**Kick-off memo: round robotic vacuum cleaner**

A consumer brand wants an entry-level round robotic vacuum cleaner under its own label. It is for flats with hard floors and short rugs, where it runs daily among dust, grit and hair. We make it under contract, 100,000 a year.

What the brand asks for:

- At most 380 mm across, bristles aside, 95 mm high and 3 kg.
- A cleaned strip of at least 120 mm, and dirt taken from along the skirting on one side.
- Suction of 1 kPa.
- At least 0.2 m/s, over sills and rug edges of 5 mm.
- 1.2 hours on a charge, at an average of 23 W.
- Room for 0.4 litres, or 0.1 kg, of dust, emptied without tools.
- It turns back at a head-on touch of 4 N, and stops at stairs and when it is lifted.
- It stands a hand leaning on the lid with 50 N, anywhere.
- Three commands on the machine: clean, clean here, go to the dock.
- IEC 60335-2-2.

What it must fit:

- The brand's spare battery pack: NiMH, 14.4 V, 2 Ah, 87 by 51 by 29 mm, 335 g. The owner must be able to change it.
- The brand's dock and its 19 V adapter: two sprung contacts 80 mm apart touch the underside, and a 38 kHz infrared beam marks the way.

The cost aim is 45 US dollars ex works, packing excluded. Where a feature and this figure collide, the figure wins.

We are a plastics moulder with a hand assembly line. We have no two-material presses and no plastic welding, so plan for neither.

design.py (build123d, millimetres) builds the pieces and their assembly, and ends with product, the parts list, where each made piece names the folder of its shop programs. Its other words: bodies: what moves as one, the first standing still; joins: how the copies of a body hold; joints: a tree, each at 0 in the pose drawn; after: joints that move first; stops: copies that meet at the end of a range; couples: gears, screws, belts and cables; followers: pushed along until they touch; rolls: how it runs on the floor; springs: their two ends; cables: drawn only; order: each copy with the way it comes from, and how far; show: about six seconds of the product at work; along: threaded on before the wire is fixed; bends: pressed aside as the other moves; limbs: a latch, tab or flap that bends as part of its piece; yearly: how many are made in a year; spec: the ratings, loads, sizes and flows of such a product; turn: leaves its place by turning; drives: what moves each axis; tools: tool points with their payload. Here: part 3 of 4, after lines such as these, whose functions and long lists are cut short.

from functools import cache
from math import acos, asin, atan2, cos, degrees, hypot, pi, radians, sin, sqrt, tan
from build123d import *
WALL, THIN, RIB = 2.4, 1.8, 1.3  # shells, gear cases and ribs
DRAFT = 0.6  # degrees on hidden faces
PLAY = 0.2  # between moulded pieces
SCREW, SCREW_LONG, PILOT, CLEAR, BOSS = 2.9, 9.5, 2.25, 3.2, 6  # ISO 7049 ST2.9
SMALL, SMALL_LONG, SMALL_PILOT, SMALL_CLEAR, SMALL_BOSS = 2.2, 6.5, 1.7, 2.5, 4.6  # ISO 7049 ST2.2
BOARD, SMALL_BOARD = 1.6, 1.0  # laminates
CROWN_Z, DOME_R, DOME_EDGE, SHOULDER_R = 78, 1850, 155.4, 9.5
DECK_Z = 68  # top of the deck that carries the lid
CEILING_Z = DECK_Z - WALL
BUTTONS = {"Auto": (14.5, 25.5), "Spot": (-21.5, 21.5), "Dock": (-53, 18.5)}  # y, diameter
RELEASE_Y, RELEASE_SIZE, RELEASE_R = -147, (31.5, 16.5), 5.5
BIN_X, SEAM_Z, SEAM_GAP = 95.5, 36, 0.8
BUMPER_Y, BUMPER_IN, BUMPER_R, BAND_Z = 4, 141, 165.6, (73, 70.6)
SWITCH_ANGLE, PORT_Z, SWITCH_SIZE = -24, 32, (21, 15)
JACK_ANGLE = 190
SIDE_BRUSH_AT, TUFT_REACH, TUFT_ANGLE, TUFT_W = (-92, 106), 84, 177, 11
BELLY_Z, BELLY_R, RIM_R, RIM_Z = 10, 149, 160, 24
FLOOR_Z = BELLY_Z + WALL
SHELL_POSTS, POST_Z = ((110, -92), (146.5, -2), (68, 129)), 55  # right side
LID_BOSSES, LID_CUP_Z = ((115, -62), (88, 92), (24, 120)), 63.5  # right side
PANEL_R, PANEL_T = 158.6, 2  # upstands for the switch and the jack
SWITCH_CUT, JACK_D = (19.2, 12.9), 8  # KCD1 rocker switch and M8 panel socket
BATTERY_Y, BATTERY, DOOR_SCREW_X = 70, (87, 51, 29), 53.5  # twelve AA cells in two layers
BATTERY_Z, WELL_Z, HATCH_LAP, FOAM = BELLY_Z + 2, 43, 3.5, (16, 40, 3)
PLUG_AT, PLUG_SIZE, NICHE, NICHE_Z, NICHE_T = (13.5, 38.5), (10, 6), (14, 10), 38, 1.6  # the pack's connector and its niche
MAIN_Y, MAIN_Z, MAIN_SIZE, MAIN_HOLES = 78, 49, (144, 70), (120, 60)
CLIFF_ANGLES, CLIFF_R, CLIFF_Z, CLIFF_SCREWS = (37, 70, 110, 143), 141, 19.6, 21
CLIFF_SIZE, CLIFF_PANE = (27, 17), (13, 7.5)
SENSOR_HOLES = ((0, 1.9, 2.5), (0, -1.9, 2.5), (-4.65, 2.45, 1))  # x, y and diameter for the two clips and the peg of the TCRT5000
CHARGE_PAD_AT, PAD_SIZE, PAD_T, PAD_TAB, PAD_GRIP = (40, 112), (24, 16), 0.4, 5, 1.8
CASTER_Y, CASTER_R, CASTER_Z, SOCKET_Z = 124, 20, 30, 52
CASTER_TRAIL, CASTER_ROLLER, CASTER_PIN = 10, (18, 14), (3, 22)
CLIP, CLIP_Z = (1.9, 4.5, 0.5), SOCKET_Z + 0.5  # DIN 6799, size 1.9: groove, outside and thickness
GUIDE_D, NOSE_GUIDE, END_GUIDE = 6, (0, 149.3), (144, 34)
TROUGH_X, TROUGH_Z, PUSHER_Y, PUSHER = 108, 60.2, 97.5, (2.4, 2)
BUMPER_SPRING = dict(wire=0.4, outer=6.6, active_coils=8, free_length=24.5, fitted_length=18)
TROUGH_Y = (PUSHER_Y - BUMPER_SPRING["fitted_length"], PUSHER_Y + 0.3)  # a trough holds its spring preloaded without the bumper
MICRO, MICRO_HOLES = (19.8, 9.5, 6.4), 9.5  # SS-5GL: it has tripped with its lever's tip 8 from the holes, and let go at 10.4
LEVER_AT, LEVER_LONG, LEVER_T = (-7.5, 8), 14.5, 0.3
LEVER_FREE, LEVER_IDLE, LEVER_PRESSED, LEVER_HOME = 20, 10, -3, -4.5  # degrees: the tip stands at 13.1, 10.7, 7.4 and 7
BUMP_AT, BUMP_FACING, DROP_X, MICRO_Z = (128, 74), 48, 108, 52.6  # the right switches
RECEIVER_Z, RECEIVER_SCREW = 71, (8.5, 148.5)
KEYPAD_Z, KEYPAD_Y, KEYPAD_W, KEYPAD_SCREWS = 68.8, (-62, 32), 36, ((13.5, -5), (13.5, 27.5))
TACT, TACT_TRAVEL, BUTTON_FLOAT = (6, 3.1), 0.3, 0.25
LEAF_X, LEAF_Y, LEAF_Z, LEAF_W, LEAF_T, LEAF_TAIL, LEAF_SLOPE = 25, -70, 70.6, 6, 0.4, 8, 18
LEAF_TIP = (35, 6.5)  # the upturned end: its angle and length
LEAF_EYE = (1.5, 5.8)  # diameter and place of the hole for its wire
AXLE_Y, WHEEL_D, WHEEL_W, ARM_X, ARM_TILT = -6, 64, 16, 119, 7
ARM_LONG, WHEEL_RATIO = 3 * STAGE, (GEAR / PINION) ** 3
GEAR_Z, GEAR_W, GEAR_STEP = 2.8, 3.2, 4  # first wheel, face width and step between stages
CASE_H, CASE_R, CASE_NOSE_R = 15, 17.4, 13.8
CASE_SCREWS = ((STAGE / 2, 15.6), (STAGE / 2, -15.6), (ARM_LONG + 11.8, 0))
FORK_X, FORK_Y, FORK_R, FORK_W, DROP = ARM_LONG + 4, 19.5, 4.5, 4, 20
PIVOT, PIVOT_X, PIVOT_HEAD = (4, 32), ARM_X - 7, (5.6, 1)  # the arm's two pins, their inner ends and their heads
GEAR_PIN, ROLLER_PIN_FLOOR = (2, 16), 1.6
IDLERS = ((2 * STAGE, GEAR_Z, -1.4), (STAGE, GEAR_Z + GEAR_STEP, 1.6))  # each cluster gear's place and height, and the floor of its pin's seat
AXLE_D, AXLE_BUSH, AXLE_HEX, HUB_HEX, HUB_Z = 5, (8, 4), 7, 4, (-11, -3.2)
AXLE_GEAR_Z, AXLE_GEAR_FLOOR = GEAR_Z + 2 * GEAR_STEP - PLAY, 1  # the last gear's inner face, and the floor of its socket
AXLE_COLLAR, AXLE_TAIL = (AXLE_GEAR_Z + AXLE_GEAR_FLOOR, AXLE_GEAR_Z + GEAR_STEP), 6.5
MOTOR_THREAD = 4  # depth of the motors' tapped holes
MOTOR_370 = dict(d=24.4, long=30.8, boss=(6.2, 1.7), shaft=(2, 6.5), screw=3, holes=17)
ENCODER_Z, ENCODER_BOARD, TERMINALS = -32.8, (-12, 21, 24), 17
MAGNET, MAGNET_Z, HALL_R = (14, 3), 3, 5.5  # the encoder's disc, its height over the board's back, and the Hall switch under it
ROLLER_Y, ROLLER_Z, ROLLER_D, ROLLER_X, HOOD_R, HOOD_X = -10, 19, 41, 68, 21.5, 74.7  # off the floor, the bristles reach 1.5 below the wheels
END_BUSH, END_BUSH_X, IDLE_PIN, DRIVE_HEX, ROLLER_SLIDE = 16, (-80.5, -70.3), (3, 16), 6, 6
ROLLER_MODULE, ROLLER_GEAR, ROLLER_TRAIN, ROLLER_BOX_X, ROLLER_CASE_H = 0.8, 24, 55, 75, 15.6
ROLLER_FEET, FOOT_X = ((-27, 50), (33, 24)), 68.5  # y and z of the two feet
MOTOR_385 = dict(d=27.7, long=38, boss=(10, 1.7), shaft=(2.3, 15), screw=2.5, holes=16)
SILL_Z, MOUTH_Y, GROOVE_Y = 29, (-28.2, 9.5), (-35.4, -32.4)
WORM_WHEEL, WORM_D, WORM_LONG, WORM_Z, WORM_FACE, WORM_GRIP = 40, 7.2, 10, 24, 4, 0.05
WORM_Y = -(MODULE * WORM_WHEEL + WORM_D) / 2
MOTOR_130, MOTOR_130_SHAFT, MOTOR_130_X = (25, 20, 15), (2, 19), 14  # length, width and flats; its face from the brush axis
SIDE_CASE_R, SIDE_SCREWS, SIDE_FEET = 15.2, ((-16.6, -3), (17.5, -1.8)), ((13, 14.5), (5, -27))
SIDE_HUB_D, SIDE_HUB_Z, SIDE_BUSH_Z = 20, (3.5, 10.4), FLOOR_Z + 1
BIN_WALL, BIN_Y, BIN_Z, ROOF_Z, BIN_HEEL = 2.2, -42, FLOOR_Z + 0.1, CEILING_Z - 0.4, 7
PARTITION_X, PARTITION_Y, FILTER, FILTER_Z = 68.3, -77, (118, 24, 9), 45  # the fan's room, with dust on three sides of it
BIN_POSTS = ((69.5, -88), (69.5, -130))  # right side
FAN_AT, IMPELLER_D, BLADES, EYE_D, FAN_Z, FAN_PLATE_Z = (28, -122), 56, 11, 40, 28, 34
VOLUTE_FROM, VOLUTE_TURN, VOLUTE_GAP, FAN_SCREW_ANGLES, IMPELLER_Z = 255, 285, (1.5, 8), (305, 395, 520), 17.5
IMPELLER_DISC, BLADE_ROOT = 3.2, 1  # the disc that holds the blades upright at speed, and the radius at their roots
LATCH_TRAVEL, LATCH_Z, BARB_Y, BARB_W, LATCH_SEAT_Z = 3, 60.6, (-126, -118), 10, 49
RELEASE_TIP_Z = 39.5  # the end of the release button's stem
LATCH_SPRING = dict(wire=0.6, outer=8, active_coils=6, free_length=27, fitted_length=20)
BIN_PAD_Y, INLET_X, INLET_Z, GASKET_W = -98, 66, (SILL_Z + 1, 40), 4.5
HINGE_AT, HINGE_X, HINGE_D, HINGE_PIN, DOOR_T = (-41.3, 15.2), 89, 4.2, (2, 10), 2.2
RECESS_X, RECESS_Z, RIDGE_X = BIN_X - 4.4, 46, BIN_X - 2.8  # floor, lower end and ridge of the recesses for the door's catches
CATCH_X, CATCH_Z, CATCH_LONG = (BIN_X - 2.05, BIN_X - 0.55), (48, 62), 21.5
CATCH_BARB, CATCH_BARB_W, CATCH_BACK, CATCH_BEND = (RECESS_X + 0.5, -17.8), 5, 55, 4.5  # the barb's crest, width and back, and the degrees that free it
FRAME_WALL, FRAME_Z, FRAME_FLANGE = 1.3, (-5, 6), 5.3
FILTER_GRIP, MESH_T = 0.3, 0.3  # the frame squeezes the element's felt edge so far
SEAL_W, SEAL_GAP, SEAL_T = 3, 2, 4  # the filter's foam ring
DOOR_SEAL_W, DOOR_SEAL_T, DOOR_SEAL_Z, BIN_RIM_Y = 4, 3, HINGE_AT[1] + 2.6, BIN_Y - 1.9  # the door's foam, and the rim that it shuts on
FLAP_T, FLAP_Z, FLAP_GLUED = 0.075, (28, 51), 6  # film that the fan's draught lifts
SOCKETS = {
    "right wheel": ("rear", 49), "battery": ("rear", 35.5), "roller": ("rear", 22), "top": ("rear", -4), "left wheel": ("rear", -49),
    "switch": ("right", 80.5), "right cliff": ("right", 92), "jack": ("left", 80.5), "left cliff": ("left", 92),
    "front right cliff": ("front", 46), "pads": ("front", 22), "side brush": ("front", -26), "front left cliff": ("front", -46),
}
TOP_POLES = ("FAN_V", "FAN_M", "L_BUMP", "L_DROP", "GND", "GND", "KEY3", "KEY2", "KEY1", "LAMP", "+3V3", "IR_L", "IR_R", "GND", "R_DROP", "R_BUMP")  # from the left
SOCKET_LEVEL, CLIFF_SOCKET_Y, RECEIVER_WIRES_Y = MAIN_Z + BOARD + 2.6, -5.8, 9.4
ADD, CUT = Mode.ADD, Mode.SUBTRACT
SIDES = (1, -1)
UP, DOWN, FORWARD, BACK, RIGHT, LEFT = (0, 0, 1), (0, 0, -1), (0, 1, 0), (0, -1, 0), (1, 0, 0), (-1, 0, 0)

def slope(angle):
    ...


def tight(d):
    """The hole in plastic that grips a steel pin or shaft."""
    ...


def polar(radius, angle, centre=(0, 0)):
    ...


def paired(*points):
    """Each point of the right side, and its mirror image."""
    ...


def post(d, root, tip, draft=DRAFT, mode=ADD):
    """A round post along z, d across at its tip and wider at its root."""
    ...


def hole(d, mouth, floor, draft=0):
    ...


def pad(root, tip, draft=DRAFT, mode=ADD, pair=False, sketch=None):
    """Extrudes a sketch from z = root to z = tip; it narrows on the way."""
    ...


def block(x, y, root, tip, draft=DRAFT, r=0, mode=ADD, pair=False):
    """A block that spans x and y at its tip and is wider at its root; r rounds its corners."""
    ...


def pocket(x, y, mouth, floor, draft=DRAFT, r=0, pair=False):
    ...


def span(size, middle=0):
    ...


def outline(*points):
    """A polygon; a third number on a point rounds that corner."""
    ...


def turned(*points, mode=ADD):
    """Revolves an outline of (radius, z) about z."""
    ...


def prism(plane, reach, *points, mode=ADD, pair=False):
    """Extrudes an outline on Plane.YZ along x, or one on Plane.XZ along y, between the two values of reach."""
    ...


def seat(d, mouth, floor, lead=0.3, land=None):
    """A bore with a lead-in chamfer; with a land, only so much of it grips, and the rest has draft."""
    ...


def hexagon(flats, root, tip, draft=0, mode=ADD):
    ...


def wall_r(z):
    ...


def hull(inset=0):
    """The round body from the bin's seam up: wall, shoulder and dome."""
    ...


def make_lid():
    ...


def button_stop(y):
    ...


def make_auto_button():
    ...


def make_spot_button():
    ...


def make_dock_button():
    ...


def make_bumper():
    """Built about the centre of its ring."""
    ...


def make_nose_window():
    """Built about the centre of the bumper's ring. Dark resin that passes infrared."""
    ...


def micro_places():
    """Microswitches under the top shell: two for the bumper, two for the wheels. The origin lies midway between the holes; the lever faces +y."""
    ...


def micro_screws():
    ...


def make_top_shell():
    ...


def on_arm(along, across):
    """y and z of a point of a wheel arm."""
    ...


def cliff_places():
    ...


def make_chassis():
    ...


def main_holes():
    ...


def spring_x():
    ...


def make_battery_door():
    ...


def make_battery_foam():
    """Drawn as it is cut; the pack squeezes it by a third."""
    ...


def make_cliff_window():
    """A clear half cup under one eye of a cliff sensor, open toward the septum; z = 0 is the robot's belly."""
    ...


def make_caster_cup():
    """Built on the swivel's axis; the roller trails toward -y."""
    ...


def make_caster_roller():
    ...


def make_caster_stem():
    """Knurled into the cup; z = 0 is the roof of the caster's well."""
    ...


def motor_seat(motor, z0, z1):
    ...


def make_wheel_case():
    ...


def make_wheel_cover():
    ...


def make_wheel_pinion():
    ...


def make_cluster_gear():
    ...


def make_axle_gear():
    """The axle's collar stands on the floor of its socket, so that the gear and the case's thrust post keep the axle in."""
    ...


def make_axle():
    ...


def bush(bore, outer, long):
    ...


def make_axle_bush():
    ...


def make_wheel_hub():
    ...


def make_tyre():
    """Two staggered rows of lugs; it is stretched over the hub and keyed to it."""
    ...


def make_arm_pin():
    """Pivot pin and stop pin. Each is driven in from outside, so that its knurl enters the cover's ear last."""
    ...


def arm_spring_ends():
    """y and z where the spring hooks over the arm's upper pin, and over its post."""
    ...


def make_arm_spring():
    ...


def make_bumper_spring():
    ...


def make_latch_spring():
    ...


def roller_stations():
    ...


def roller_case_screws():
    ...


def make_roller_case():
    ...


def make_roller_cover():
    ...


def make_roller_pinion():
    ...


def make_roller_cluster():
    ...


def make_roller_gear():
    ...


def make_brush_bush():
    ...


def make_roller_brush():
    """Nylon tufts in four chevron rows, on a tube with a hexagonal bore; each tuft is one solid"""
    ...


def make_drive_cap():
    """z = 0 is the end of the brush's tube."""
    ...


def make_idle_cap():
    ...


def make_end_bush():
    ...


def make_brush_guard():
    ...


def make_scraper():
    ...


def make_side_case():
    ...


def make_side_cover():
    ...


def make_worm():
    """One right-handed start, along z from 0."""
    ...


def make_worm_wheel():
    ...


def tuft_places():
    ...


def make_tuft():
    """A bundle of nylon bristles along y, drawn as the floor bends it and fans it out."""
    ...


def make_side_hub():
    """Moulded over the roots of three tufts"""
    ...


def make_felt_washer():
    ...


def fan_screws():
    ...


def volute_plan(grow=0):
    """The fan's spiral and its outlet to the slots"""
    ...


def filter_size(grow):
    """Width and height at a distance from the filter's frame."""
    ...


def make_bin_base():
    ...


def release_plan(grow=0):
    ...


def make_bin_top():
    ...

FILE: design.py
def make_release_button():
    under = ROOF_Z - BIN_WALL - 0.4
    with BuildPart() as room:
        pad(LATCH_Z, CROWN_Z, sketch=release_plan(-1.5))
        add(hull(2), mode=Mode.INTERSECT)
    with BuildPart() as button:
        pad(LATCH_Z + 2, CROWN_Z, sketch=release_plan())
        add(hull().translate((0, 0, 0.3)), mode=Mode.INTERSECT)
        fillet(button.edges().filter_by(lambda e: e.bounding_box().min.Z > DECK_Z), 0.6)
        # Flange, stem and the arm with its barb
        pad(LATCH_Z, LATCH_Z + 2, 0, sketch=release_plan(1.8))
        add(room.part, mode=CUT)
        with Locations((0, RELEASE_Y)):
            post(3.6, DECK_Z + 3, RELEASE_TIP_Z, 0.5)
            with Locations(Location(), Rot(0, 0, 90)):
                block(span(9), span(RIB), DECK_Z + 3, LATCH_SEAT_Z + LATCH_SPRING["fitted_length"], 0)
        block(span(BARB_W), (RELEASE_Y + RELEASE_SIZE[1] / 2, BARB_Y[1]), LATCH_Z, under, 0)
        block(span(RIB, 3), (RELEASE_Y + RELEASE_SIZE[1] / 2, BARB_Y[1]), LATCH_Z, LATCH_Z - 3, 0, pair=True)
        block(span(BARB_W + 4), (BARB_Y[0] - 2, BARB_Y[1] + 2), LATCH_Z, ROOF_Z - BIN_WALL - 0.05, 0)  # shuts the barb's window
        with BuildPart(mode=Mode.PRIVATE) as barb:
            with GridLocations(BARB_W / 2 - 1, 1, 3, 1):
                block(span(1.8), (BARB_Y[0] - 1, BARB_Y[1] + 1), under, CEILING_Z + 1.8, 1)
            prism(Plane.YZ, span(BARB_W + 1), (BARB_Y[0], under), (BARB_Y[0] + 0.06, CEILING_Z + 1.8), (BARB_Y[0] + 1.5, CEILING_Z + 1.8), (BARB_Y[1], under + 0.6), (BARB_Y[1], under),
                  mode=Mode.INTERSECT)
        add(barb.part)
    return button.part


# ================================================================ Door, filter and fan of the bin
def make_bin_door():
    """Built with z forward from its inner face, x to the left and y up."""
    (y, z), (crest, behind) = HINGE_AT, CATCH_BARB
    notch, root = z + 4, sum(CATCH_X) / 2
    with BuildPart() as door:
        edge = [(HINGE_X, z), (HINGE_X, notch), (BIN_X - 0.3, notch), (BIN_X - 0.3, ROOF_Z, 1)]
        pad(0.05, DOOR_T, 0, sketch=outline(*edge, *((-x, *rest) for x, *rest in reversed(edge))))
        with Locations(Pos(0, z, y - BIN_Y) * Rot(0, 90, 0)):
            post(HINGE_D, -HINGE_X, HINGE_X, 0)
        block(CATCH_X, CATCH_Z, 0.5, -CATCH_LONG, 0.5, pair=True)  # catches: a pull of about 15 N draws them over their ridges
        add(catch_windows(), mode=CUT)
        prism(Plane.XZ, span(CATCH_BARB_W, sum(CATCH_Z) / 2), (root, behind + (root - crest) / slope(CATCH_BACK)), (crest, behind), (crest, behind - 0.5), (CATCH_X[0] + 0.1, 0.1 - CATCH_LONG),
              (root, 0.1 - CATCH_LONG), pair=True)
        pocket(span(2 * INLET_X), INLET_Z, DOOR_T, 0, 0, 3)
        prism(Plane.YZ, span(LEAF_W + 10, LEAF_X), (ROOF_Z - 2, DOOR_T), (ROOF_Z, 0.8), (ROOF_Z, DOOR_T), mode=CUT, pair=True)  # ramps that lift the leaf contacts
        add(door_bores(), mode=CUT)
    return door.part


def catch_windows():
    """The openings through which the mould reaches the barbs."""
    crest, behind = CATCH_BARB
    with BuildPart() as windows:
        block((crest - 0.2, CATCH_X[0]), span(CATCH_BARB_W + 2, sum(CATCH_Z) / 2), DOOR_T + 1, behind, 0.5, pair=True)
    return windows.part


def door_bores():
    y, z = HINGE_AT
    return [Solid.make_cylinder((HINGE_PIN[0] + PLAY) / 2, 12, Plane((side * (HINGE_X - 4.6), z, y - BIN_Y), (0, 0, 1), (side, 0, 0))) for side in SIDES]


def door_seal_plan():
    """The outer and the inner edge of a closed ring that follows the bin's rim."""
    edge = lambda inset: [(BIN_X - 0.4 - inset, DOOR_SEAL_Z + inset), (BIN_X - 0.4 - inset, RECESS_Z - inset), (RECESS_X - inset, RECESS_Z - inset), (RECESS_X - inset, ROOF_Z - inset)]
    ring = lambda half: [(round(x, 2), round(z, 2), 0.8) for x, z in half + [(-x, z) for x, z in reversed(half)]]
    return ring(edge(0)), ring(edge(DOOR_SEAL_W))


def make_door_seal():
    """Drawn as it is cut; the bin's rim squeezes it by a third."""
    outer, inner = door_seal_plan()
    with BuildPart() as seal:
        pad(0, DOOR_SEAL_T, 0, sketch=outline(*outer))
        pad(0, DOOR_SEAL_T, 0, CUT, sketch=outline(*inner))
    return seal.part


def gasket_plan():
    """Outer and inner size of the inlet's gasket, and the height of its middle."""
    low, high = SILL_Z, ROLLER_Z + HOOD_R + 0.2
    inner = 2 * HOOD_X + 1, high - low
    return (inner[0] + 2 * GASKET_W, inner[1] + 2 * GASKET_W), inner, (low + high) / 2


def make_inlet_gasket():
    outer, inner, z = gasket_plan()
    with BuildPart() as gasket:
        block(span(outer[0]), span(outer[1]), 0, 3, 0, 3)
        pocket(span(inner[0]), span(inner[1]), 0, 3, 0, 1.5)
    return gasket.part


def flap_size():
    return 2 * INLET_X + 4, FLAP_Z[1] - FLAP_Z[0]


def make_inlet_flap():
    with BuildPart() as flap:
        block(*map(span, flap_size()), 0, FLAP_T, 0, 2)
    return flap.part


def make_filter_frame():
    """z = 0 bears on the partition, and z points to the fan: the suction draws the element onto the grid."""
    (wide, high, deep), (front, rear) = FILTER, FRAME_Z
    with BuildPart() as frame:
        block(span(wide + 2 * FRAME_FLANGE + 2), span(high + 2 * FRAME_FLANGE), 0, -1.5, 0, 3)
        for root, tip in ((0, rear), (-1.5, front)):
            block(*map(span, filter_size(-0.05)), root, tip, r=FRAME_WALL)
        pocket(span(wide), span(high), front, rear - 1.4, 0.5)
        with GridLocations((wide - 4) / 4, (high - 4) / 2, 4, 2):
            pocket(span((wide - 4) / 4 - 1.6), span((high - 4) / 2 - 1.6), rear, rear - 1.4, 0, 1)
        block(span(RIB, wide / 2 + FRAME_FLANGE - 1), span(12), -1.5, front - 6, 0.5, pair=True)  # grips
    return frame.part


def make_filter_seal():
    """Drawn as it is cut. It is stretched over the frame; the partition squeezes it by a third, and so holds the filter."""
    with BuildPart() as seal:
        block(*map(span, filter_size(SEAL_W)), 0, SEAL_T, 0, 1)
        pocket(*map(span, filter_size(-PLAY)), 0, SEAL_T, 0, FRAME_WALL)
    return seal.part


def make_filter_mesh():
    with BuildPart() as mesh:
        block(span(FILTER[0] - 0.4), span(FILTER[1] - 0.4), 0, MESH_T, 0, 1)
    return mesh.part


def make_pleated_filter():
    (wide, high, deep), pleats = FILTER, 26
    pitch = (wide - 3) / pleats
    zigzag = [(1.5 - wide / 2 + k * pitch / 2, 0.6 if k % 2 else deep - 0.6) for k in range(2 * pleats + 1)]
    with BuildPart() as element:
        block(span(wide + 2 * FILTER_GRIP), span(high + 2 * FILTER_GRIP), 0, deep, 0)
        pocket(span(wide - 3.4), span(high - 3.4), 0, deep, 0)
        prism(Plane.XZ, span(high - 3), *((x, z + 0.5) for x, z in zigzag), *((x, z - 0.5) for x, z in reversed(zigzag)))
    return element.part


def make_fan_housing():
    top, cup, floor = FAN_PLATE_Z + 2, MOTOR_370["d"] + 1, FAN_Z - 1
    with BuildPart() as housing:
        pad(FAN_PLATE_Z, top, 0, sketch=volute_plan(THIN))
        post(2 * (wall_r(SEAM_Z) - BIN_WALL - 0.3), FAN_PLATE_Z, top, 0, Mode.INTERSECT)
        with Locations(*fan_screws()):
            post(SMALL_BOSS + 1, FAN_PLATE_Z, top, 0)
            hole(SMALL_CLEAR, FAN_PLATE_Z, top)
        with Locations(FAN_AT):
            turned((0, FAN_PLATE_Z), (EYE_D / 2, FAN_PLATE_Z), (EYE_D / 2, top - 1), (EYE_D / 2 + 1, top), (0, top), mode=CUT)
            post(cup + 3.4, FAN_PLATE_Z, floor - THIN)
            post(cup + 3.4, FAN_PLATE_Z, top + 6)
            with PolarLocations(0, 3, 30):
                block((cup / 2, EYE_D / 2 + 5), span(THIN), FAN_PLATE_Z, top + 3)
            hole(cup, top + 6, floor, DRAFT)
            motor_seat(MOTOR_370, floor - THIN, floor)
        with Locations((0, RELEASE_Y)):  # seat and guide of the latch
            post(8.6, top, LATCH_SEAT_Z)
            hole(3.8, LATCH_SEAT_Z, RELEASE_TIP_Z - LATCH_TRAVEL, DRAFT)
            seat(4.1, LATCH_SEAT_Z, LATCH_SEAT_Z - 1)
    return housing.part


def make_motor_washer():
    with BuildPart() as washer:
        post(MOTOR_370["d"] + 0.8, 0, 1, 0)
        hole(MOTOR_370["boss"][0] + 0.3, 0, 1)
        with BuildSketch(), Locations(*((0, side * (MOTOR_370["holes"] / 2 + 3)) for side in SIDES)):
            SlotCenterToCenter(6, CLEAR + 0.2, 90)
        pad(0, 1, 0, CUT)
    return washer.part


def make_impeller():
    """Open, with blades curved back from an anticlockwise turn."""
    r, high = IMPELLER_D / 2, FAN_PLATE_Z - 0.6 - IMPELLER_Z
    with BuildPart() as impeller:
        post(IMPELLER_D + 4 * BLADE_ROOT, 0, IMPELLER_DISC, 0)
        with BuildSketch(mode=Mode.PRIVATE) as blade:
            SlotArc(Edge.make_three_point_arc(polar(17, 0), polar(22, -21), polar(r - 0.9, -38)), 1.5)
        with PolarLocations(0, BLADES):
            pad(IMPELLER_DISC, high, 0.9, sketch=blade.sketch)
        roots = impeller.faces().filter_by(Plane.XY).sort_by(Axis.Z)[1].inner_wires()
        fillet([edge for root in roots for edge in root.edges()], BLADE_ROOT)
        post(IMPELLER_D - 2 * high * slope(DRAFT), 0, high, mode=Mode.INTERSECT)
        post(6, IMPELLER_DISC, 6.5)
        seat(tight(MOTOR_370["shaft"][0]), 6.5, 0)
    return impeller.part


# ================================================================ Contacts and boards: all of them
def strip(thick, wide, start, heading, *moves):
    """Bent strip along x, from its middle line on Plane.YZ: a number is a straight, a pair is an angle and an inside radius."""
    at, faces = Vector(*start), []
    for move in moves:
        side = Vector(*polar(1, heading + 90))
        if isinstance(move, tuple):
            angle, r = move[0], move[1] + thick / 2
            centre = at + side * (r if angle > 0 else -r)
            axis = Axis(centre, (0, 0, 1 if angle > 0 else -1))
            faces.append(Face.revolve(Edge.make_line(at - side * thick / 2, at + side * thick / 2), abs(angle), axis))
            at, heading = centre + (at - centre).rotate(Axis.Z, angle), heading + angle
        else:
            run = Vector(*polar(move, heading))
            faces.append(Face(Wire.make_polygon([at - side * thick / 2, at + run - side * thick / 2, at + run + side * thick / 2, at + side * thick / 2])))
            at += run
    add([Solid.extrude((Plane.YZ * face).translate((-wide / 2, 0, 0)), (wide, 0, 0)) for face in faces])


def contact_pad(folded):
    """z = 0 lies on the plastic; its two tabs pass through slots, and are folded over behind it."""
    half, leg, toe = PAD_SIZE[0] / 2 - 2 * PAD_T, PAD_GRIP - 2 * PAD_T, 2.6
    tail = (leg, (-90, PAD_T), toe) if folded else (leg + pi / 2 * 1.5 * PAD_T + toe,)
    with BuildPart() as plate:
        block(span(2 * half - 1.6), span(PAD_SIZE[1]), 0, PAD_T, 0, 1.5)
        with Locations(Rot(0, 0, 90), Rot(0, 0, -90)):
            strip(PAD_T, PAD_TAB, (half - 1, PAD_T / 2), 0, 1, (-90, PAD_T), *tail)
    return plate.part


def make_contact_pad():
    return contact_pad(True)


def leaf_runs():
    """The straights and bends of a leaf contact from its solder tail to its tip; it is drawn 0.25 into its pad."""
    r, fall = 1.5, LEAF_Z - ROOF_Z + 0.25
    arc = (2 * r + LEAF_T) * (1 - cos(radians(LEAF_SLOPE)))
    return 15, (LEAF_SLOPE, r), round((fall - arc) / sin(radians(LEAF_SLOPE)), 2), (-LEAF_SLOPE - LEAF_TIP[0], r), LEAF_TIP[1]


def make_leaf_contact():
    with BuildPart() as leaf:
        strip(LEAF_T, LEAF_W, (LEAF_TAIL, LEAF_T / 2), 180, *leaf_runs())
        hole(SMALL_CLEAR, 0, LEAF_T)
        with Locations((0, LEAF_EYE[1])):
            hole(LEAF_EYE[0], 0, LEAF_T)
    return leaf.part


def board_shapes():
    """Each board's thickness, outline and holes."""
    box = lambda x, y, r: [(x[0], y[0], r), (x[1], y[0], r), (x[1], y[1], r), (x[0], y[1], r)]
    (rear, front, wide), (x, y) = ENCODER_BOARD, RECEIVER_SCREW
    cliff_x, cliff_y = CLIFF_SIZE[0] / 2, CLIFF_SIZE[1] / 2
    cliff = [(cliff_x - 5, -cliff_y, 1), (cliff_x, -3, 1), (cliff_x, 3, 1), (cliff_x - 5, cliff_y, 1)]
    nose = [(4, 0.5, 1), (4, -3.2, 0.6), (x + 3.5, -3.2, 1), (x + 3.5, 11, 1)]
    both = lambda half: half + [(-u, v, r) for u, v, r in reversed(half)]
    return {
        "main": (BOARD, box(*map(span, MAIN_SIZE), 3), [(u, v - MAIN_Y, CLEAR) for u, v in main_holes()]),
        "button": (SMALL_BOARD, box(span(KEYPAD_W), KEYPAD_Y, 2), [(u, v, 2.4) for u, v in paired(*KEYPAD_SCREWS)]),
        "receiver": (SMALL_BOARD, both(nose), [(u, 0, 2.4) for u in (x, -x)]),
        "cliff": (SMALL_BOARD, both(cliff), [(u, 0, 2.4) for u in span(CLIFF_SCREWS)] + list(SENSOR_HOLES)),
        "encoder": (SMALL_BOARD, box((rear, front), span(wide), 5), [(0, 0, 4)] + [(0, v, 1.3) for v in span(TERMINALS)]),
    }


def bare_board(name):
    thick, edge, holes = board_shapes()[name]
    with BuildPart() as board:
        pad(0, thick, 0, sketch=outline(*edge))
        for x, y, d in holes:
            with Locations((x, y)):
                hole(d, 0, thick)
    return board.part


def make_main_board():
    return bare_board("main")


def make_button_board():
    return bare_board("button")


def make_receiver_board():
    return bare_board("receiver")


def make_cliff_board():
    return bare_board("cliff")


def make_encoder_board():
    return bare_board("encoder")

# ================================================================ Bought parts
def make_screw(d, long, tapping=True):
    head, high = {2.2: (4.2, 1.83), 2.9: (5.5, 2.41), 2.5: (5, 2.1), 3: (5.6, 2.4)}[d]
    point = [(0.1 * d, -long), (d / 2, 0.8 * d - long)] if tapping else [(d / 2 - 0.3, -long), (d / 2, 0.3 - long)]
    with BuildPart() as screw:
        turned((0, -long), *point, (d / 2, 0), (head / 2, 0), (head / 2, 0.55 * high), (0.32 * head, high), (0, high))
        with Locations(Location(), Rot(0, 0, 90)):
            pocket(span(0.4 * head), span(0.12 * head), high, 0.45 * high, 0)
    return screw.part


def make_pin(d, long):
    with BuildPart() as pin:
        turned((0, 0), (0.4 * d, 0), (d / 2, 0.1 * d), (d / 2, long - 0.1 * d), (0.4 * d, long), (0, long))
    return pin.part


def make_nut(d, flats, high):
    with BuildPart() as nut:
        hexagon(flats, 0, high)
        hole(d, 0, high)
    return nut.part


def make_e_clip():
    groove, outer, thick = CLIP
    with BuildPart() as clip:
        add(bush(groove, outer, thick))
        pocket((0, outer), span(1.6), 0, thick, 0)
    return clip.part


def make_motor_can(motor):
    """The front face is z = 0 and the shaft points to +z."""
    (boss, high), r, long = motor["boss"], motor["d"] / 2, motor["long"]
    with BuildPart() as can:
        turned((0, high), (boss / 2, high), (boss / 2, 0), (r, 0, 1), (r, -long, 0.5), (3.2, -long), (3.2, -long - 1.5), (0, -long - 1.5))
        hole(motor["shaft"][0] + 0.04, high, -long - 1.5)
        with Locations(*((0, y) for y in span(motor["holes"]))):
            hole(motor["screw"], 0, -MOTOR_THREAD)
        with Locations(*((0, y) for y in span(TERMINALS))):
            post(2.6, -long, -long - 2, 0)
            post(1.2, -long, -long - 3.6, 0)
    return can.part


def make_motor_shaft(d, rear, front):
    with BuildPart() as shaft:
        post(d, rear, front, 0)
    return shaft.part


def make_side_motor():
    long, wide, flats = MOTOR_130
    with BuildPart() as can:
        post(wide, 0, -long, 0)
        block(span(flats), span(wide + 1), 0, -long, 0, mode=Mode.INTERSECT)
        post(6, 0, 1.6, 0)
        post(10, -long, -long - 2, 0)
        hole(MOTOR_130_SHAFT[0] + 0.04, 1.6, -long)
        with Locations((0, 3), (0, -3)):
            block(span(2), span(0.4), -long, -long - 4.5, 0)
    return can.part


def make_encoder_magnet():
    return bush(tight(MOTOR_370["shaft"][0]), *MAGNET)


def make_microswitch():
    long, deep, thick = MICRO
    with BuildPart() as switch:
        block(span(long), (-2.9, deep - 2.9), 0, thick, 0, 0.5)
        for z in ((0, 1.1), (thick - 1.1, thick)):
            block(span(2.4, LEVER_AT[0]), (deep - 3, LEVER_AT[1] + 1), *z, 0)
        with Locations(*((x, 0) for x in span(MICRO_HOLES))):
            hole(2.35, 0, thick)
        with Locations((-8, -4.5), (0.8, -4.5), (8, -4.5)):
            block(span(0.5), span(3.4), 1.6, thick - 1.6, 0)
    return switch.part


def make_micro_lever():
    """Along x from its hinge."""
    with BuildPart() as lever:
        block((0, LEVER_LONG), span(LEVER_T), 1.2, MICRO[2] - 1.2, 0)
        post(1.2, 1.12, MICRO[2] - 1.12, 0)
    return lever.part


def make_tact_switch():
    wide, high = TACT
    with BuildPart() as switch:
        block(span(wide), span(wide), 0, high - 0.9, 0, 0.4)
        hole(3.1, high - 0.9, 1 - TACT_TRAVEL)
        with GridLocations(wide + 1, 4.5, 2, 2):
            block(span(2), span(0.8), 0, 0.3, 0)
    return switch.part


def make_tact_plunger():
    with BuildPart() as plunger:
        post(3, 1, TACT[1], 0)
    return plunger.part


def make_rocker_switch():
    """Its snap wings are left out"""
    (wide, high), (cut_w, cut_h) = SWITCH_SIZE, SWITCH_CUT
    with BuildPart() as switch:
        block(span(wide), span(high), 0, 2, 0)
        block(span(cut_w - 0.2), span(cut_h - 0.2), 0, -11, 0)
        prism(Plane.XZ, span(10), (-8.3, 2), (8.3, 2), (8.3, 5.1), (-8.3, 3.1))
        with Locations((-3.5, 0), (3.5, 0)):
            block(span(0.8), span(4.8), -11, -17.1, 0)
    return switch.part


def make_jack():
    with BuildPart() as jack:
        turned((0, -13), (3.25, -13), (3.25, -8), (JACK_D / 2, -8), (JACK_D / 2, 0), (5, 0), (5, 2), (2.85, 2), (2.85, -7), (1, -7), (1, 0.5), (0, 0.5))
    return jack.part


def make_battery_socket():
    """z = 0 bears on the roof of the niche, and two wings catch above it."""
    wide, deep = PLUG_SIZE
    with BuildPart() as socket:
        block(span(wide), span(deep), -9, 5, 0)
        block(span(wide + 2), span(deep + 1.5), -1, 0, 0)
        prism(Plane.XZ, span(3), (wide / 2 - 0.1, NICHE_T + 0.1), (wide / 2 + 0.6, NICHE_T + 0.1), (wide / 2 - 0.1, 5), pair=True)
        pocket(span(wide - 1.9), span(deep - 1.9), -9, -2, 0)
        pocket(span(3.4), (0, deep), -5.1, -2, 0)
    return socket.part


def make_battery_plug():
    """In the socket's frame; its latch catches in a window of the socket."""
    wide, deep = PLUG_SIZE
    with BuildPart() as plug:
        block(span(wide - 2), span(deep - 2), -9, -2, 0)
        block(span(wide), span(deep), -14, -9, 0)
        prism(Plane.YZ, span(3), (deep / 2 - 1.1, -5), (deep / 2 - 0.5, -5), (deep / 2 - 1.1, -2.5))
    return plug.part


def make_battery():
    long, wide, high = BATTERY
    with BuildPart() as pack:
        block(span(long - high / 2), span(wide), 2, high - 2, 0)
        with Locations(Pos(0, 0, high / 2) * Rot(90, 0, 0)), GridLocations(high / 2, high / 2, 6, 2):
            post(high / 2 - 0.1, -wide / 2, wide / 2, 0)
    return pack.part


# ================================================================ Assembly
def frame(origin, x, z):
    return Location(Plane(origin, x, z))


def at(points, z):
    return [Pos(x, y, z) for x, y in points]


def lever_angle(name):
    """A drop switch stands free until its wheel hangs; it is wired to open then, so that a broken lead also stops the robot."""
    return LEVER_FREE if "drop" in name else LEVER_IDLE


FLIP = Rot(180, 0, 0)
ARMS = [frame((side * ARM_X, AXLE_Y, WHEEL_D / 2), (0, *polar(1, ARM_TILT)), (side, 0, 0)) for side in SIDES]
MOTORS = [arm * Pos(ARM_LONG, 0) for arm in ARMS]
ENCODERS = [motor * Pos(0, 0, ENCODER_Z) * FLIP for motor in MOTORS]
ROLLER = frame((0, ROLLER_Y, ROLLER_Z), FORWARD, RIGHT)
ROLLER_BOX = ROLLER * Pos(0, 0, ROLLER_BOX_X)
ROLLER_AXES = [ROLLER_BOX * Pos(*station) * Rot(0, 0, ROLLER_TRAIN) for station in roller_stations()]
CORE = ROLLER * Rot(0, 0, ROLLER_TRAIN)
SIDE = Pos(*SIDE_BRUSH_AT)
SPIN = SIDE * Rot(0, 0, TUFT_ANGLE)
WORM_LAG = (TUFT_ANGLE + 90) % (360 / WORM_WHEEL) * WORM_WHEEL
SIDE_MOTOR = SIDE * frame((MOTOR_130_X, WORM_Y, WORM_Z), UP, LEFT)
CASTER = Pos(0, CASTER_Y)
CASTER_AXLE = CASTER * frame((0, -CASTER_TRAIL, CASTER_ROLLER[0] / 2), FORWARD, RIGHT)
BUMPER, SPRING_Z = Pos(0, BUMPER_Y), TROUGH_Z + BUMPER_SPRING["outer"] / 2
DOOR = frame((0, BIN_Y, 0), LEFT, FORWARD)
FLAP = DOOR * Pos(0, sum(FLAP_Z) / 2, 0.05 - FLAP_T)
FILTER_SEAT = frame((0, PARTITION_Y + 0.3, FILTER_Z), RIGHT, BACK)
FAN = Pos(*FAN_AT, FAN_Z) * FLIP
SWITCH, JACK = (frame((*polar(PANEL_R + 0.06, a), PORT_Z), (*polar(1, a + 90), 0), (*polar(1, a), 0)) for a in (SWITCH_ANGLE, JACK_ANGLE))
MICROS = micro_places()
GUIDES = [NOSE_GUIDE, *paired(END_GUIDE)]
KEYS = [Pos(0, y, KEYPAD_Z + SMALL_BOARD) for y, d in BUTTONS.values()]

if __name__ == "__main__":
    screw, small_screw = make_screw(SCREW, SCREW_LONG), make_screw(SMALL, SMALL_LONG)
    wheel_case, wheel_cover, axle_bush, brush_bush = make_wheel_case(), make_wheel_cover(), make_axle_bush(), make_brush_bush()
    wheel_pinion, cluster_gear, axle_gear, axle = make_wheel_pinion(), make_cluster_gear(), make_axle_gear(), make_axle()
    hub, tyre, magnet, encoder_board, arm_spring = make_wheel_hub(), make_tyre(), make_encoder_magnet(), make_encoder_board(), make_arm_spring()
    can_370, wheel_shaft = make_motor_can(MOTOR_370), make_motor_shaft(MOTOR_370["shaft"][0], ENCODER_Z - MAGNET_Z - MAGNET[1], MOTOR_370["shaft"][1])
    gear_pin, arm_pin, hinge_pin, wheel_nut = make_pin(*GEAR_PIN), make_arm_pin(), make_pin(*HINGE_PIN), make_nut(3, 5.5, 4)
    motor_screw, roller_motor_screw, fan_motor_screw = make_screw(3, 5, False), make_screw(2.5, 5, False), make_screw(3, 6, False)
    switch_screw, short_screw, guide_washer = make_screw(SMALL, 11), make_screw(SMALL, 4.5), bush(2.4, 13, 1)
    cliff_window, cliff_board, contact, leaf, foam, tuft = make_cliff_window(), make_cliff_board(), make_contact_pad(), make_leaf_contact(), make_battery_foam(), make_tuft()
    microswitch, lever, tact, plunger, bumper_spring = make_microswitch(), make_micro_lever(), make_tact_switch(), make_tact_plunger(), make_bumper_spring()
    pivot, hook = on_arm(FORK_X, -FORK_Y), on_arm(FORK_X, FORK_Y)
    assembly = Compound(children=[
        Location() * make_chassis(),  # Chassis-1
        Location() * make_top_shell(),  # Top shell-1
        Location() * make_lid(),  # Lid-1
        *[place * FLIP * screw for place in at(paired(*SHELL_POSTS), POST_Z - 3.2)],  # Shell screw
        *[place * FLIP * small_screw for place in at(paired(*LID_BOSSES), LID_CUP_Z - THIN)],  # Lid screw
        Pos(0, BUTTONS["Auto"][0], button_stop(BUTTONS["Auto"][0])) * make_auto_button(),  # Auto button-1
        Pos(0, BUTTONS["Spot"][0], button_stop(BUTTONS["Spot"][0])) * make_spot_button(),  # Spot button-1
        Pos(0, BUTTONS["Dock"][0], button_stop(BUTTONS["Dock"][0])) * make_dock_button(),  # Dock button-1
        Pos(0, 0, KEYPAD_Z) * make_button_board(),  # Button board-1
        *[key * tact for key in KEYS],  # Key switch
        *[key * plunger for key in KEYS],  # Key plunger
        *[place * small_screw for place in at(paired(*KEYPAD_SCREWS), KEYPAD_Z + SMALL_BOARD)],  # Button board screw
        *[place * leaf for place in at(paired((LEAF_X, LEAF_Y)), LEAF_Z)],  # Leaf contact
        *[place * short_screw for place in at(paired((LEAF_X, LEAF_Y)), LEAF_Z + LEAF_T)],  # Leaf screw
        *[place * microswitch for place in MICROS.values()],  # Microswitch
        *[place * Pos(*LEVER_AT) * Rot(0, 0, lever_angle(name)) * lever for name, place in MICROS.items()],  # Switch lever
        *[place * FLIP * switch_screw for place in at(micro_screws(), MICRO_Z)],  # Switch screw
        BUMPER * make_bumper(),  # Bumper-1
        BUMPER * make_nose_window(),  # Nose window-1
        BUMPER * Pos(0, RECEIVER_SCREW[1], RECEIVER_Z) * make_receiver_board(),  # Receiver board-1
        *[BUMPER * place * FLIP * small_screw for place in at(paired(RECEIVER_SCREW), RECEIVER_Z)],  # Receiver screw
        *[frame((side * TROUGH_X, TROUGH_Y[0], SPRING_Z), RIGHT, FORWARD) * bumper_spring for side in SIDES],  # Bumper spring
        *[place * FLIP * guide_washer for place in at(GUIDES, CEILING_Z - PLAY)],  # Guide washer
        *[place * FLIP * small_screw for place in at(GUIDES, CEILING_Z - PLAY - 1)],  # Guide screw
        Pos(0, MAIN_Y, MAIN_Z) * make_main_board(),  # Main board-1
        *[place * screw for place in at(main_holes(), MAIN_Z + BOARD)],  # Main board screw
        Pos(0, BATTERY_Y, BATTERY_Z) * make_battery(),  # Battery-1
        Pos(*PLUG_AT, NICHE_Z) * make_battery_socket(),  # Battery socket-1
        Pos(*PLUG_AT, NICHE_Z) * make_battery_plug(),  # Battery plug-1
        *[place * foam for place in at(paired((32, BATTERY_Y)), WELL_Z - FOAM[2])],  # Battery foam
        Location() * make_battery_door(),  # Battery door-1
        *[place * FLIP * screw for place in at(paired((DOOR_SCREW_X, BATTERY_Y)), BATTERY_Z + 0.6)],  # Door screw
        SWITCH * make_rocker_switch(),  # Power switch-1
        JACK * make_jack(),  # Charging jack-1
        JACK * Pos(0, 0, -PANEL_T - 0.2) * FLIP * make_nut(JACK_D, 13, 4),  # Jack nut-1
        *[place * FLIP * contact for place in at(paired(CHARGE_PAD_AT), FLOOR_Z - PAD_GRIP)],  # Contact pad
        *[place * contact for place in at(paired((LEAF_X, BIN_PAD_Y)), ROOF_Z - BIN_WALL + PAD_GRIP)],  # Contact pad
        *[place * Pos(0, 0, BELLY_Z) * Rot(0, 0, turn) * cliff_window for place in cliff_places() for turn in (0, 180)],  # Cliff window
        *[place * Pos(0, 0, CLIFF_Z) * cliff_board for place in cliff_places()],  # Cliff board
        *[place * Pos(x, 0, CLIFF_Z + SMALL_BOARD) * small_screw for place in cliff_places() for x in span(CLIFF_SCREWS)],  # Cliff screw
        CASTER * make_caster_cup(),  # Caster cup-1
        CASTER * Pos(0, 0, CASTER_Z) * make_caster_stem(),  # Caster stem-1
        CASTER * Pos(0, 0, CLIP_Z) * make_e_clip(),  # Caster clip-1
        CASTER_AXLE * make_caster_roller(),  # Caster roller-1
        CASTER_AXLE * Pos(0, 0, -CASTER_PIN[1] / 2) * make_pin(*CASTER_PIN),  # Caster pin-1
        *[arm * wheel_case for arm in ARMS],  # Wheel case
        *[arm * wheel_cover for arm in ARMS],  # Wheel cover
        *[arm * Pos(0, 0, z) * axle_bush for arm in ARMS for z in (1 - AXLE_BUSH[1], CASE_H - PLAY)],  # Axle bush
        *[arm * Pos(x, 0, floor) * gear_pin for arm in ARMS for x, z, floor in IDLERS],  # Gear pin
        *[arm * Pos(x, 0, z) * cluster_gear for arm in ARMS for x, z, floor in IDLERS],  # Cluster gear
        *[arm * Pos(0, 0, AXLE_GEAR_Z) * axle_gear for arm in ARMS],  # Axle gear
        *[arm * axle for arm in ARMS],  # Axle
        *[arm * place * small_screw for arm in ARMS for place in at(CASE_SCREWS, CASE_H + THIN)],  # Wheel case screw
        *[arm * hub for arm in ARMS],  # Wheel hub
        *[arm * Pos(0, 0, -1 - WHEEL_W / 2) * tyre for arm in ARMS],  # Tyre
        *[arm * Pos(0, 0, HUB_Z[0] - 1.5) * FLIP * wheel_nut for arm in ARMS],  # Wheel nut
        *[motor * can_370 for motor in MOTORS],  # Wheel motor
        *[motor * wheel_shaft for motor in MOTORS],  # Wheel motor shaft
        *[motor * Pos(0, y, THIN) * motor_screw for motor in MOTORS for y in span(MOTOR_370["holes"])],  # Wheel motor screw
        *[motor * Pos(0, 0, GEAR_Z - 0.5) * wheel_pinion for motor in MOTORS],  # Wheel pinion
        *[place * encoder_board for place in ENCODERS],  # Encoder board
        *[place * Pos(0, 0, MAGNET_Z) * magnet for place in ENCODERS],  # Encoder magnet
        *[frame((side * PIVOT_X, *pivot), FORWARD, (side, 0, 0)) * arm_pin for side in SIDES],  # Pivot pin
        *[frame((side * PIVOT_X, *hook), FORWARD, (side, 0, 0)) * arm_pin for side in SIDES],  # Stop pin
        *[frame((side * spring_x(), *arm_spring_ends()[0]), RIGHT, BACK) * arm_spring for side in SIDES],  # Arm spring
        ROLLER_BOX * make_roller_case(),  # Roller case-1
        ROLLER_BOX * make_roller_cover(),  # Roller cover-1
        *[ROLLER_BOX * place * small_screw for place in at(roller_case_screws(), ROLLER_CASE_H + THIN)],  # Roller case screw
        *[Pos(FOOT_X, y, z + WALL) * screw for y, z in ROLLER_FEET],  # Roller foot screw
        ROLLER_AXES[0] * Pos(0, 0, 1) * brush_bush,  # Brush bush-1
        ROLLER_AXES[0] * make_roller_gear(),  # Roller gear-1
        ROLLER_AXES[1] * Pos(0, 0, ROLLER_PIN_FLOOR) * gear_pin,  # Gear pin-5
        ROLLER_AXES[1] * Pos(0, 0, ROLLER_CASE_H - 0.4) * FLIP * make_roller_cluster(),  # Roller cluster-1
        ROLLER_AXES[2] * Pos(0, 0, MOTOR_385["shaft"][1] - GEAR_W - 0.8) * make_roller_pinion(),  # Roller pinion-1
        ROLLER_AXES[2] * make_motor_can(MOTOR_385),  # Roller motor-1
        ROLLER_AXES[2] * make_motor_shaft(MOTOR_385["shaft"][0], -MOTOR_385["long"] - 1, MOTOR_385["shaft"][1]),  # Roller motor shaft-1
        *[ROLLER_AXES[2] * Pos(0, y, THIN) * roller_motor_screw for y in span(MOTOR_385["holes"])],  # Roller motor screw
        CORE * make_roller_brush(),  # Roller brush-1
        CORE * Pos(0, 0, ROLLER_X) * make_drive_cap(),  # Drive cap-1
        CORE * Pos(0, 0, -ROLLER_X) * FLIP * make_idle_cap(),  # Idle cap-1
        CORE * Pos(0, 0, END_BUSH_X[0] + 1.8) * make_pin(*IDLE_PIN),  # Idle pin-1
        ROLLER * Pos(0, 0, END_BUSH_X[0]) * make_end_bush(),  # End bush-1
        Location() * make_brush_guard(),  # Brush guard-1
        Location() * make_scraper(),  # Scraper-1
        SIDE * make_side_case(),  # Side case-1
        SIDE * make_side_cover(),  # Side cover-1
        *[SIDE * place * small_screw for place in at(SIDE_SCREWS, WORM_Z + THIN)],  # Side case screw
        *[SIDE * place * screw for place in at(SIDE_FEET, WORM_Z)],  # Side foot screw
        SIDE * Pos(0, 0, SIDE_BUSH_Z) * brush_bush,  # Brush bush-2
        SIDE_MOTOR * make_side_motor(),  # Side motor-1
        SIDE_MOTOR * make_motor_shaft(MOTOR_130_SHAFT[0], 0.2 - MOTOR_130[0], MOTOR_130_SHAFT[1]),  # Side motor shaft-1
        SIDE * frame((WORM_LONG / 2, WORM_Y, WORM_Z), FORWARD, LEFT) * Rot(0, 0, WORM_LAG) * make_worm(),  # Worm-1
        SPIN * make_worm_wheel(),  # Worm wheel-1
        SIDE * Pos(0, 0, SIDE_HUB_Z[1]) * make_felt_washer(),  # Felt washer-1
        SPIN * make_side_hub(),  # Side hub-1
        *[SPIN * place * tuft for place in tuft_places()],  # Tuft
        SIDE * Pos(0, 0, SIDE_HUB_Z[0] + 1.9) * FLIP * small_screw,  # Side hub screw-1
        Location() * make_bin_base(),  # Bin base-1
        Location() * make_bin_top(),  # Bin top-1
        *[place * FLIP * screw for place in at(paired(*BIN_POSTS), SEAM_Z - 2)],  # Bin screw
        Location() * make_release_button(),  # Release button-1
        Pos(0, RELEASE_Y, LATCH_SEAT_Z) * make_latch_spring(),  # Latch spring-1
        DOOR * make_bin_door(),  # Bin door-1
        *[frame((side * (HINGE_X - 4.2), *HINGE_AT), FORWARD, (side, 0, 0)) * hinge_pin for side in SIDES],  # Hinge pin
        DOOR * Pos(0, gasket_plan()[2], DOOR_T) * make_inlet_gasket(),  # Inlet gasket-1
        DOOR * Pos(0, 0, 0.05 - DOOR_SEAL_T) * make_door_seal(),  # Door seal-1
        FLAP * make_inlet_flap(),  # Inlet flap-1
        FILTER_SEAT * make_filter_frame(),  # Filter frame-1
        FILTER_SEAT * make_filter_seal(),  # Filter seal-1
        FILTER_SEAT * Pos(0, 0, FRAME_Z[1] - 1.4 - FILTER[2] - MESH_T) * make_filter_mesh(),  # Filter mesh-1
        FILTER_SEAT * Pos(0, 0, FRAME_Z[1] - 1.4 - FILTER[2]) * make_pleated_filter(),  # Pleated filter-1
        Location() * make_fan_housing(),  # Fan housing-1
        *[place * small_screw for place in at(fan_screws(), FAN_PLATE_Z + 2)],  # Fan housing screw
        FAN * can_370,  # Fan motor-1
        FAN * make_motor_shaft(MOTOR_370["shaft"][0], -MOTOR_370["long"] - 1, FAN_Z - IMPELLER_Z),  # Fan motor shaft-1
        FAN * make_motor_washer(),  # Motor washer-1
        *[FAN * Pos(0, y, 1 + THIN) * fan_motor_screw for y in span(MOTOR_370["holes"])],  # Fan motor screw
        Pos(*FAN_AT, IMPELLER_Z) * make_impeller(),  # Impeller-1
    ])


# ================================================================ Product
def made(name, material, finish, **more):
    return name, {"folder": name.lower().replace(" ", "_"), "material": material, "finish": finish, **more}


def copies(name, *numbers):
    """copies("Pin", 3) is the third; copies("Pin", 1, 4) are the first to the fourth."""
    return [f"{name}-{k}" for k in range(numbers[0], numbers[-1] + 1)]


def one(*names, k=1):
    return [f"{name}-{k}" for name in names]


def spot(place, x=0, y=0, z=0):
    return [round(v, 3) for v in (place * Pos(x, y, z)).position]


def hinge(name, on, where, axis, **more):
    return {"name": name, "type": "hinge", "on": on, "moves": name, "at": list(where), "axis": list(axis), **more}


def slide(name, on, where, axis, travel, **more):
    return {**hinge(name, on, where, axis, range=travel, **more), "type": "slide"}


def step(parts, way=None, travel=20, **more):
    return {"put": parts if isinstance(parts, list) else [parts], **({"from": list(way), "travel": travel} if way else {}), **more}


def group(name, *steps):
    return {"group": name, "steps": list(steps)}


def motor(kind, grams, sizes=None):
    """The fixed and the turning part of a bought motor."""
    holes = [{"male": False, "d": sizes["screw"], "pitch": {3: 0.5, 2.5: 0.45}[sizes["screw"]], "from": [0, y, 0], "to": [0, y, -MOTOR_THREAD]} for y in span(sizes["holes"])] if sizes else []
    return {"bought": kind, "finish": "zinc steel", "grams": grams - 1, "threads": holes}, {"bought": kind, "finish": "steel", "grams": 1}


def knurled(use, size, where):
    """A bought pin that is driven into plastic. Its knurl is left out, as on the motors' shafts"""
    d, long = size
    grams = round(7.85e-3 * pi * d**2 / 4 * long, 2)
    return f"{use} pin", {"bought": f"steel pin {d} x {long}, knurled {where}", "material": "steel", "finish": "zinc steel", "grams": grams}


def socket(name, out=0, across=0):
    """A point in front of the mouth of a socket of the main board."""
    edge, along = SOCKETS[name]
    u, v = {"rear": (0, -1), "front": (0, 1), "right": (1, 0), "left": (-1, 0)}[edge]
    return u * (MAIN_SIZE[0] / 2 + out) if u else along + across, MAIN_Y + v * (MAIN_SIZE[1] / 2 + out) if v else along + across, SOCKET_LEVEL


def plug(name, across=0, out=12):
    return socket(name, out, across), socket(name, -2, across)


def wire(d, colour, *points, start="frame", end="frame"):
    """One core through its corners, each rounded."""
    way = [Vector(p) for p in points]
    through = [(way[0], way[1] - way[0])]
    for a, b, c in zip(way, way[1:], way[2:]):
        into, out = (b - a).normalized(), (c - b).normalized()
        reach = min(3.6 * d * slope(into.get_angle(out) / 2), (b - a).length * (0.98 if a is way[0] else 0.49), (c - b).length * (0.98 if c is way[-1] else 0.49))
        through += [(b - into * reach, into), (b + out * reach, out)] if reach > 0.2 else []
    through.append((way[-1], way[-1] - way[-2]))
    rounded = lambda v: [round(u, 3) for u in v]
    return {"d": d, "finish": f"{colour} rubber", "through": [[end if k else start, rounded(p), rounded(v.normalized())] for k, (p, v) in enumerate(through)]}


def top_pole(net, after=0):
    """The place along the top's socket of the pole that carries a net, or of one so many further right."""
    return 2 * (TOP_POLES.index(net) + after) - len(TOP_POLES) + 1


def lead(name, cores, d, apart, first, *points, lie=None, out=12, start="frame", pitch=2, middle=0):
    """Cores side by side, from terminals that stand so far apart to a socket of the main board."""
    colours = ["red", "#e0c020", "#2848b0", "#d8d4c8", "#2f7d3a"][:cores - 1] + ["black"]
    beside = Vector(lie or apart).normalized() * 1.05 * d
    return [wire(d, colour, Vector(first) + Vector(apart) * k, *(Vector(p) + beside * k for p in points), *plug(name, middle + pitch * k, out), start=start)
            for colour, k in zip(colours, (n - (cores - 1) / 2 for n in range(cores)))]


BLACK, GLOSS, GREY, BIN_GREY, NATURAL = "#2b2a2d plastic", "#1d1c20 plastic", "#4b4d53 plastic", "#53575f plastic", "#ece9e0 plastic"
POM, HANDS = "acetal (POM)", {"right": 1, "left": 2}
WHEEL_MOTOR = motor("brushed DC motor 370, 14.4 V, 5500 rpm, 3 mN m rated, 15 mN m at stall, 2 W, double knurled shaft", 51, MOTOR_370)
ROLLER_MOTOR = motor("brushed DC motor 385, 14.4 V, 9000 rpm, 7.5 mN m rated, 38 mN m at stall, 8 W, knurled shaft", 70, MOTOR_385)
SIDE_MOTOR_PARTS = motor("brushed DC motor 130, 14.4 V, 7000 rpm, 1.2 mN m rated, 5 mN m at stall, 1.5 W, long knurled shaft", 20)
FAN_MOTOR = motor("brushed DC motor 370, 14.4 V, 17000 rpm, 4 mN m rated, 22 mN m at stall, 9 W, knurled shaft", 51, MOTOR_370)
MICROSWITCH, TACT_SWITCH = "subminiature lever microswitch SS-5GL, 0.5 N, 5 A", "tact switch 6 x 6 x 3.1, surface mount, 1.6 N, 50 mA"
SCREWS = {
    "TAPPING 2.9x9.5": ("Shell", "Main board", "Door", "Roller foot", "Side foot", "Bin"),
    "TAPPING 2.2x6.5": ("Lid", "Button board", "Receiver", "Guide", "Cliff", "Wheel case", "Roller case", "Side case", "Side hub", "Fan housing"),
    "TAPPING 2.2x4.5": ("Leaf",), "TAPPING 2.2x11": ("Switch",),
    "ISO7045 M3x5": ("Wheel motor",), "ISO7045 M3x6": ("Fan motor",), "ISO7045 M2.5x5": ("Roller motor",),  # with a nylon locking patch
}

pieces = dict([
    made("Chassis", "ABS", BLACK), made("Top shell", "ABS", BLACK), made("Lid", "ABS", GLOSS), made("Bumper", "ABS", GREY),
    made("Nose window", "PC", "#2c2524 plastic"), *(made(f"{name} button", "ABS", "#e9e9e2 plastic") for name in BUTTONS),
    made("Battery door", "ABS", BLACK), made("Battery foam", "foam", "black foam"), made("Cliff window", "PC", "clear"),
    made("Caster cup", POM, BLACK), made("Caster roller", "PA6", NATURAL), made("Caster stem", "cold-heading steel C10C", "zinc steel"),
    made("Wheel case", "ABS", BLACK), made("Wheel cover", "ABS", BLACK), made("Wheel pinion", "PA6", NATURAL), made("Cluster gear", POM, NATURAL),
    made("Axle gear", "PA6", NATURAL), made("Axle bush", "sintered bronze", "bronze"), made("Wheel hub", "ABS", GREY), made("Tyre", "TPE", "black rubber"),
    made("Axle", "cold-heading steel C10C", "zinc steel", threads=[{"male": True, "d": 3, "pitch": 0.5, "from": [0, 0, HUB_Z[0] - AXLE_TAIL], "to": [0, 0, HUB_Z[0] - 0.8]}]),
    *(made(f"{name} pin", "cold-heading steel C10C", "zinc steel", folder="arm_pin") for name in ("Pivot", "Stop")),
    *(made(f"{name} spring", "stainless steel 304", "stainless steel") for name in ("Arm", "Bumper", "Latch")),
    made("Roller case", "ABS", BLACK), made("Roller cover", "ABS", BLACK), made("Roller pinion", "PA6", NATURAL), made("Roller cluster", POM, NATURAL),
    made("Roller gear", "PA6", NATURAL), made("Brush bush", "sintered bronze", "bronze"), made("Drive cap", POM, "#c0281e plastic"), made("Idle cap", POM, "#c0281e plastic"),
    made("End bush", POM, "#c0281e plastic"), made("Brush guard", "ABS", GREY), made("Scraper", "rubber EPDM", "black rubber"),
    made("Side case", "ABS", BLACK), made("Side cover", "PA6", BLACK), made("Worm", "brass C360", "brass"), made("Worm wheel", POM, NATURAL),
    made("Felt washer", "felt", "grey felt"), made("Side hub", "TPE", "black rubber"),
    made("Bin base", "ABS", BIN_GREY), made("Bin top", "ABS", BIN_GREY), made("Release button", "ABS", "#494c56 plastic"), made("Bin door", "ABS", BIN_GREY),

    made("Inlet gasket", "foam", "black foam"), made("Door seal", "foam", "black foam"),  # soft polyester PU foam, 30 kg/m3, 4 kPa at a third's squeeze: 6 N on the gasket, 4 on the seal
    made("Inlet flap", "PET", "clear", flexible=True), made("Filter frame", "PP", "#c0281e plastic"),
    made("Filter seal", "foam", "black foam"), made("Filter mesh", "fabric", "white fabric"),
    made("Fan housing", "ABS", BLACK), made("Impeller", "ABS", NATURAL), made("Motor washer", "rubber NBR", "black rubber"),
    made("Contact pad", "brass C260", "nickel", set=True), made("Leaf contact", "phosphor bronze", "nickel", flexible=True),
    *(made(f"{name} board", "FR4", "green") for name in ("Main", "Button", "Receiver", "Cliff", "Encoder")),
    *((f"{use} screw", {"bought": kind}) for kind, uses in SCREWS.items() for use in uses),
    knurled("Caster", CASTER_PIN, "at one end"), knurled("Idle", IDLE_PIN, "at one end"), knurled("Hinge", HINGE_PIN, "at one end"),
    *zip(("Wheel motor", "Wheel motor shaft"), WHEEL_MOTOR), *zip(("Roller motor", "Roller motor shaft"), ROLLER_MOTOR),
    *zip(("Side motor", "Side motor shaft"), SIDE_MOTOR_PARTS), *zip(("Fan motor", "Fan motor shaft"), FAN_MOTOR),
]) | {
    "Wheel nut": {"bought": "ISO10511 M3"}, "Jack nut": {"bought": "ISO4035 M8x1"}, "Caster clip": {"bought": f"DIN6799 {CLIP[0]}"},
    "Gear pin": {"bought": "ISO2338 {}x{}".format(*GEAR_PIN)},  # shut in between two blind seats
    "Guide washer": {"bought": "large washer 2.4 x 13 x 1", "material": "steel", "finish": "zinc steel", "grams": 1},
    "Power switch": {"bought": "SWITCH rocker", "finish": "black plastic"}, "Charging jack": {"bought": "JACK 5.5x2.1"},
    "Microswitch": {"bought": MICROSWITCH, "finish": "black plastic", "grams": 1.5}, "Switch lever": {"bought": MICROSWITCH, "finish": "stainless steel", "grams": 0.2},
    "Key switch": {"bought": TACT_SWITCH, "finish": "steel", "grams": 0.2}, "Key plunger": {"bought": TACT_SWITCH, "finish": "black plastic", "grams": 0.05},
    "Encoder magnet": {"bought": "encoder magnet disc 14 x 3, bore 2, 8 poles, ferrite in nylon", "material": "PA6", "finish": "#3a3a3c plastic", "grams": 1.6},
    "Battery": {"bought": "NiMH battery pack 14.4 V 2000 mAh, 12 AA cells, with thermistor and resettable fuse", "finish": "#2f7d3a plastic", "grams": 335},
    "Battery socket": {"bought": "keyed panel socket JST SM, 3 pole, 3 A", "material": "PA6", "finish": "black plastic", "grams": 0.8},
    "Battery plug": {"bought": "keyed latching plug JST SM, 3 pole, 3 A, on the pack's lead", "material": "PA6", "finish": "black plastic", "grams": 0.5},
    "Roller brush": {"bought": "tufted nylon brush tube 41 x 136, hexagon bore 10", "material": "PA6", "finish": "#3a3a3c plastic", "grams": 25},
    "Tuft": {"bought": "nylon bristle bundle 3 x 74, filament 0.2", "material": "PA6", "finish": "#26241f plastic", "grams": 0.4},
    "Pleated filter": {"bought": "pleated paper filter 118.6 x 24.6 x 9 with felt edge", "material": "felt", "finish": "white paper", "grams": 6},  # only its edge is felt
}
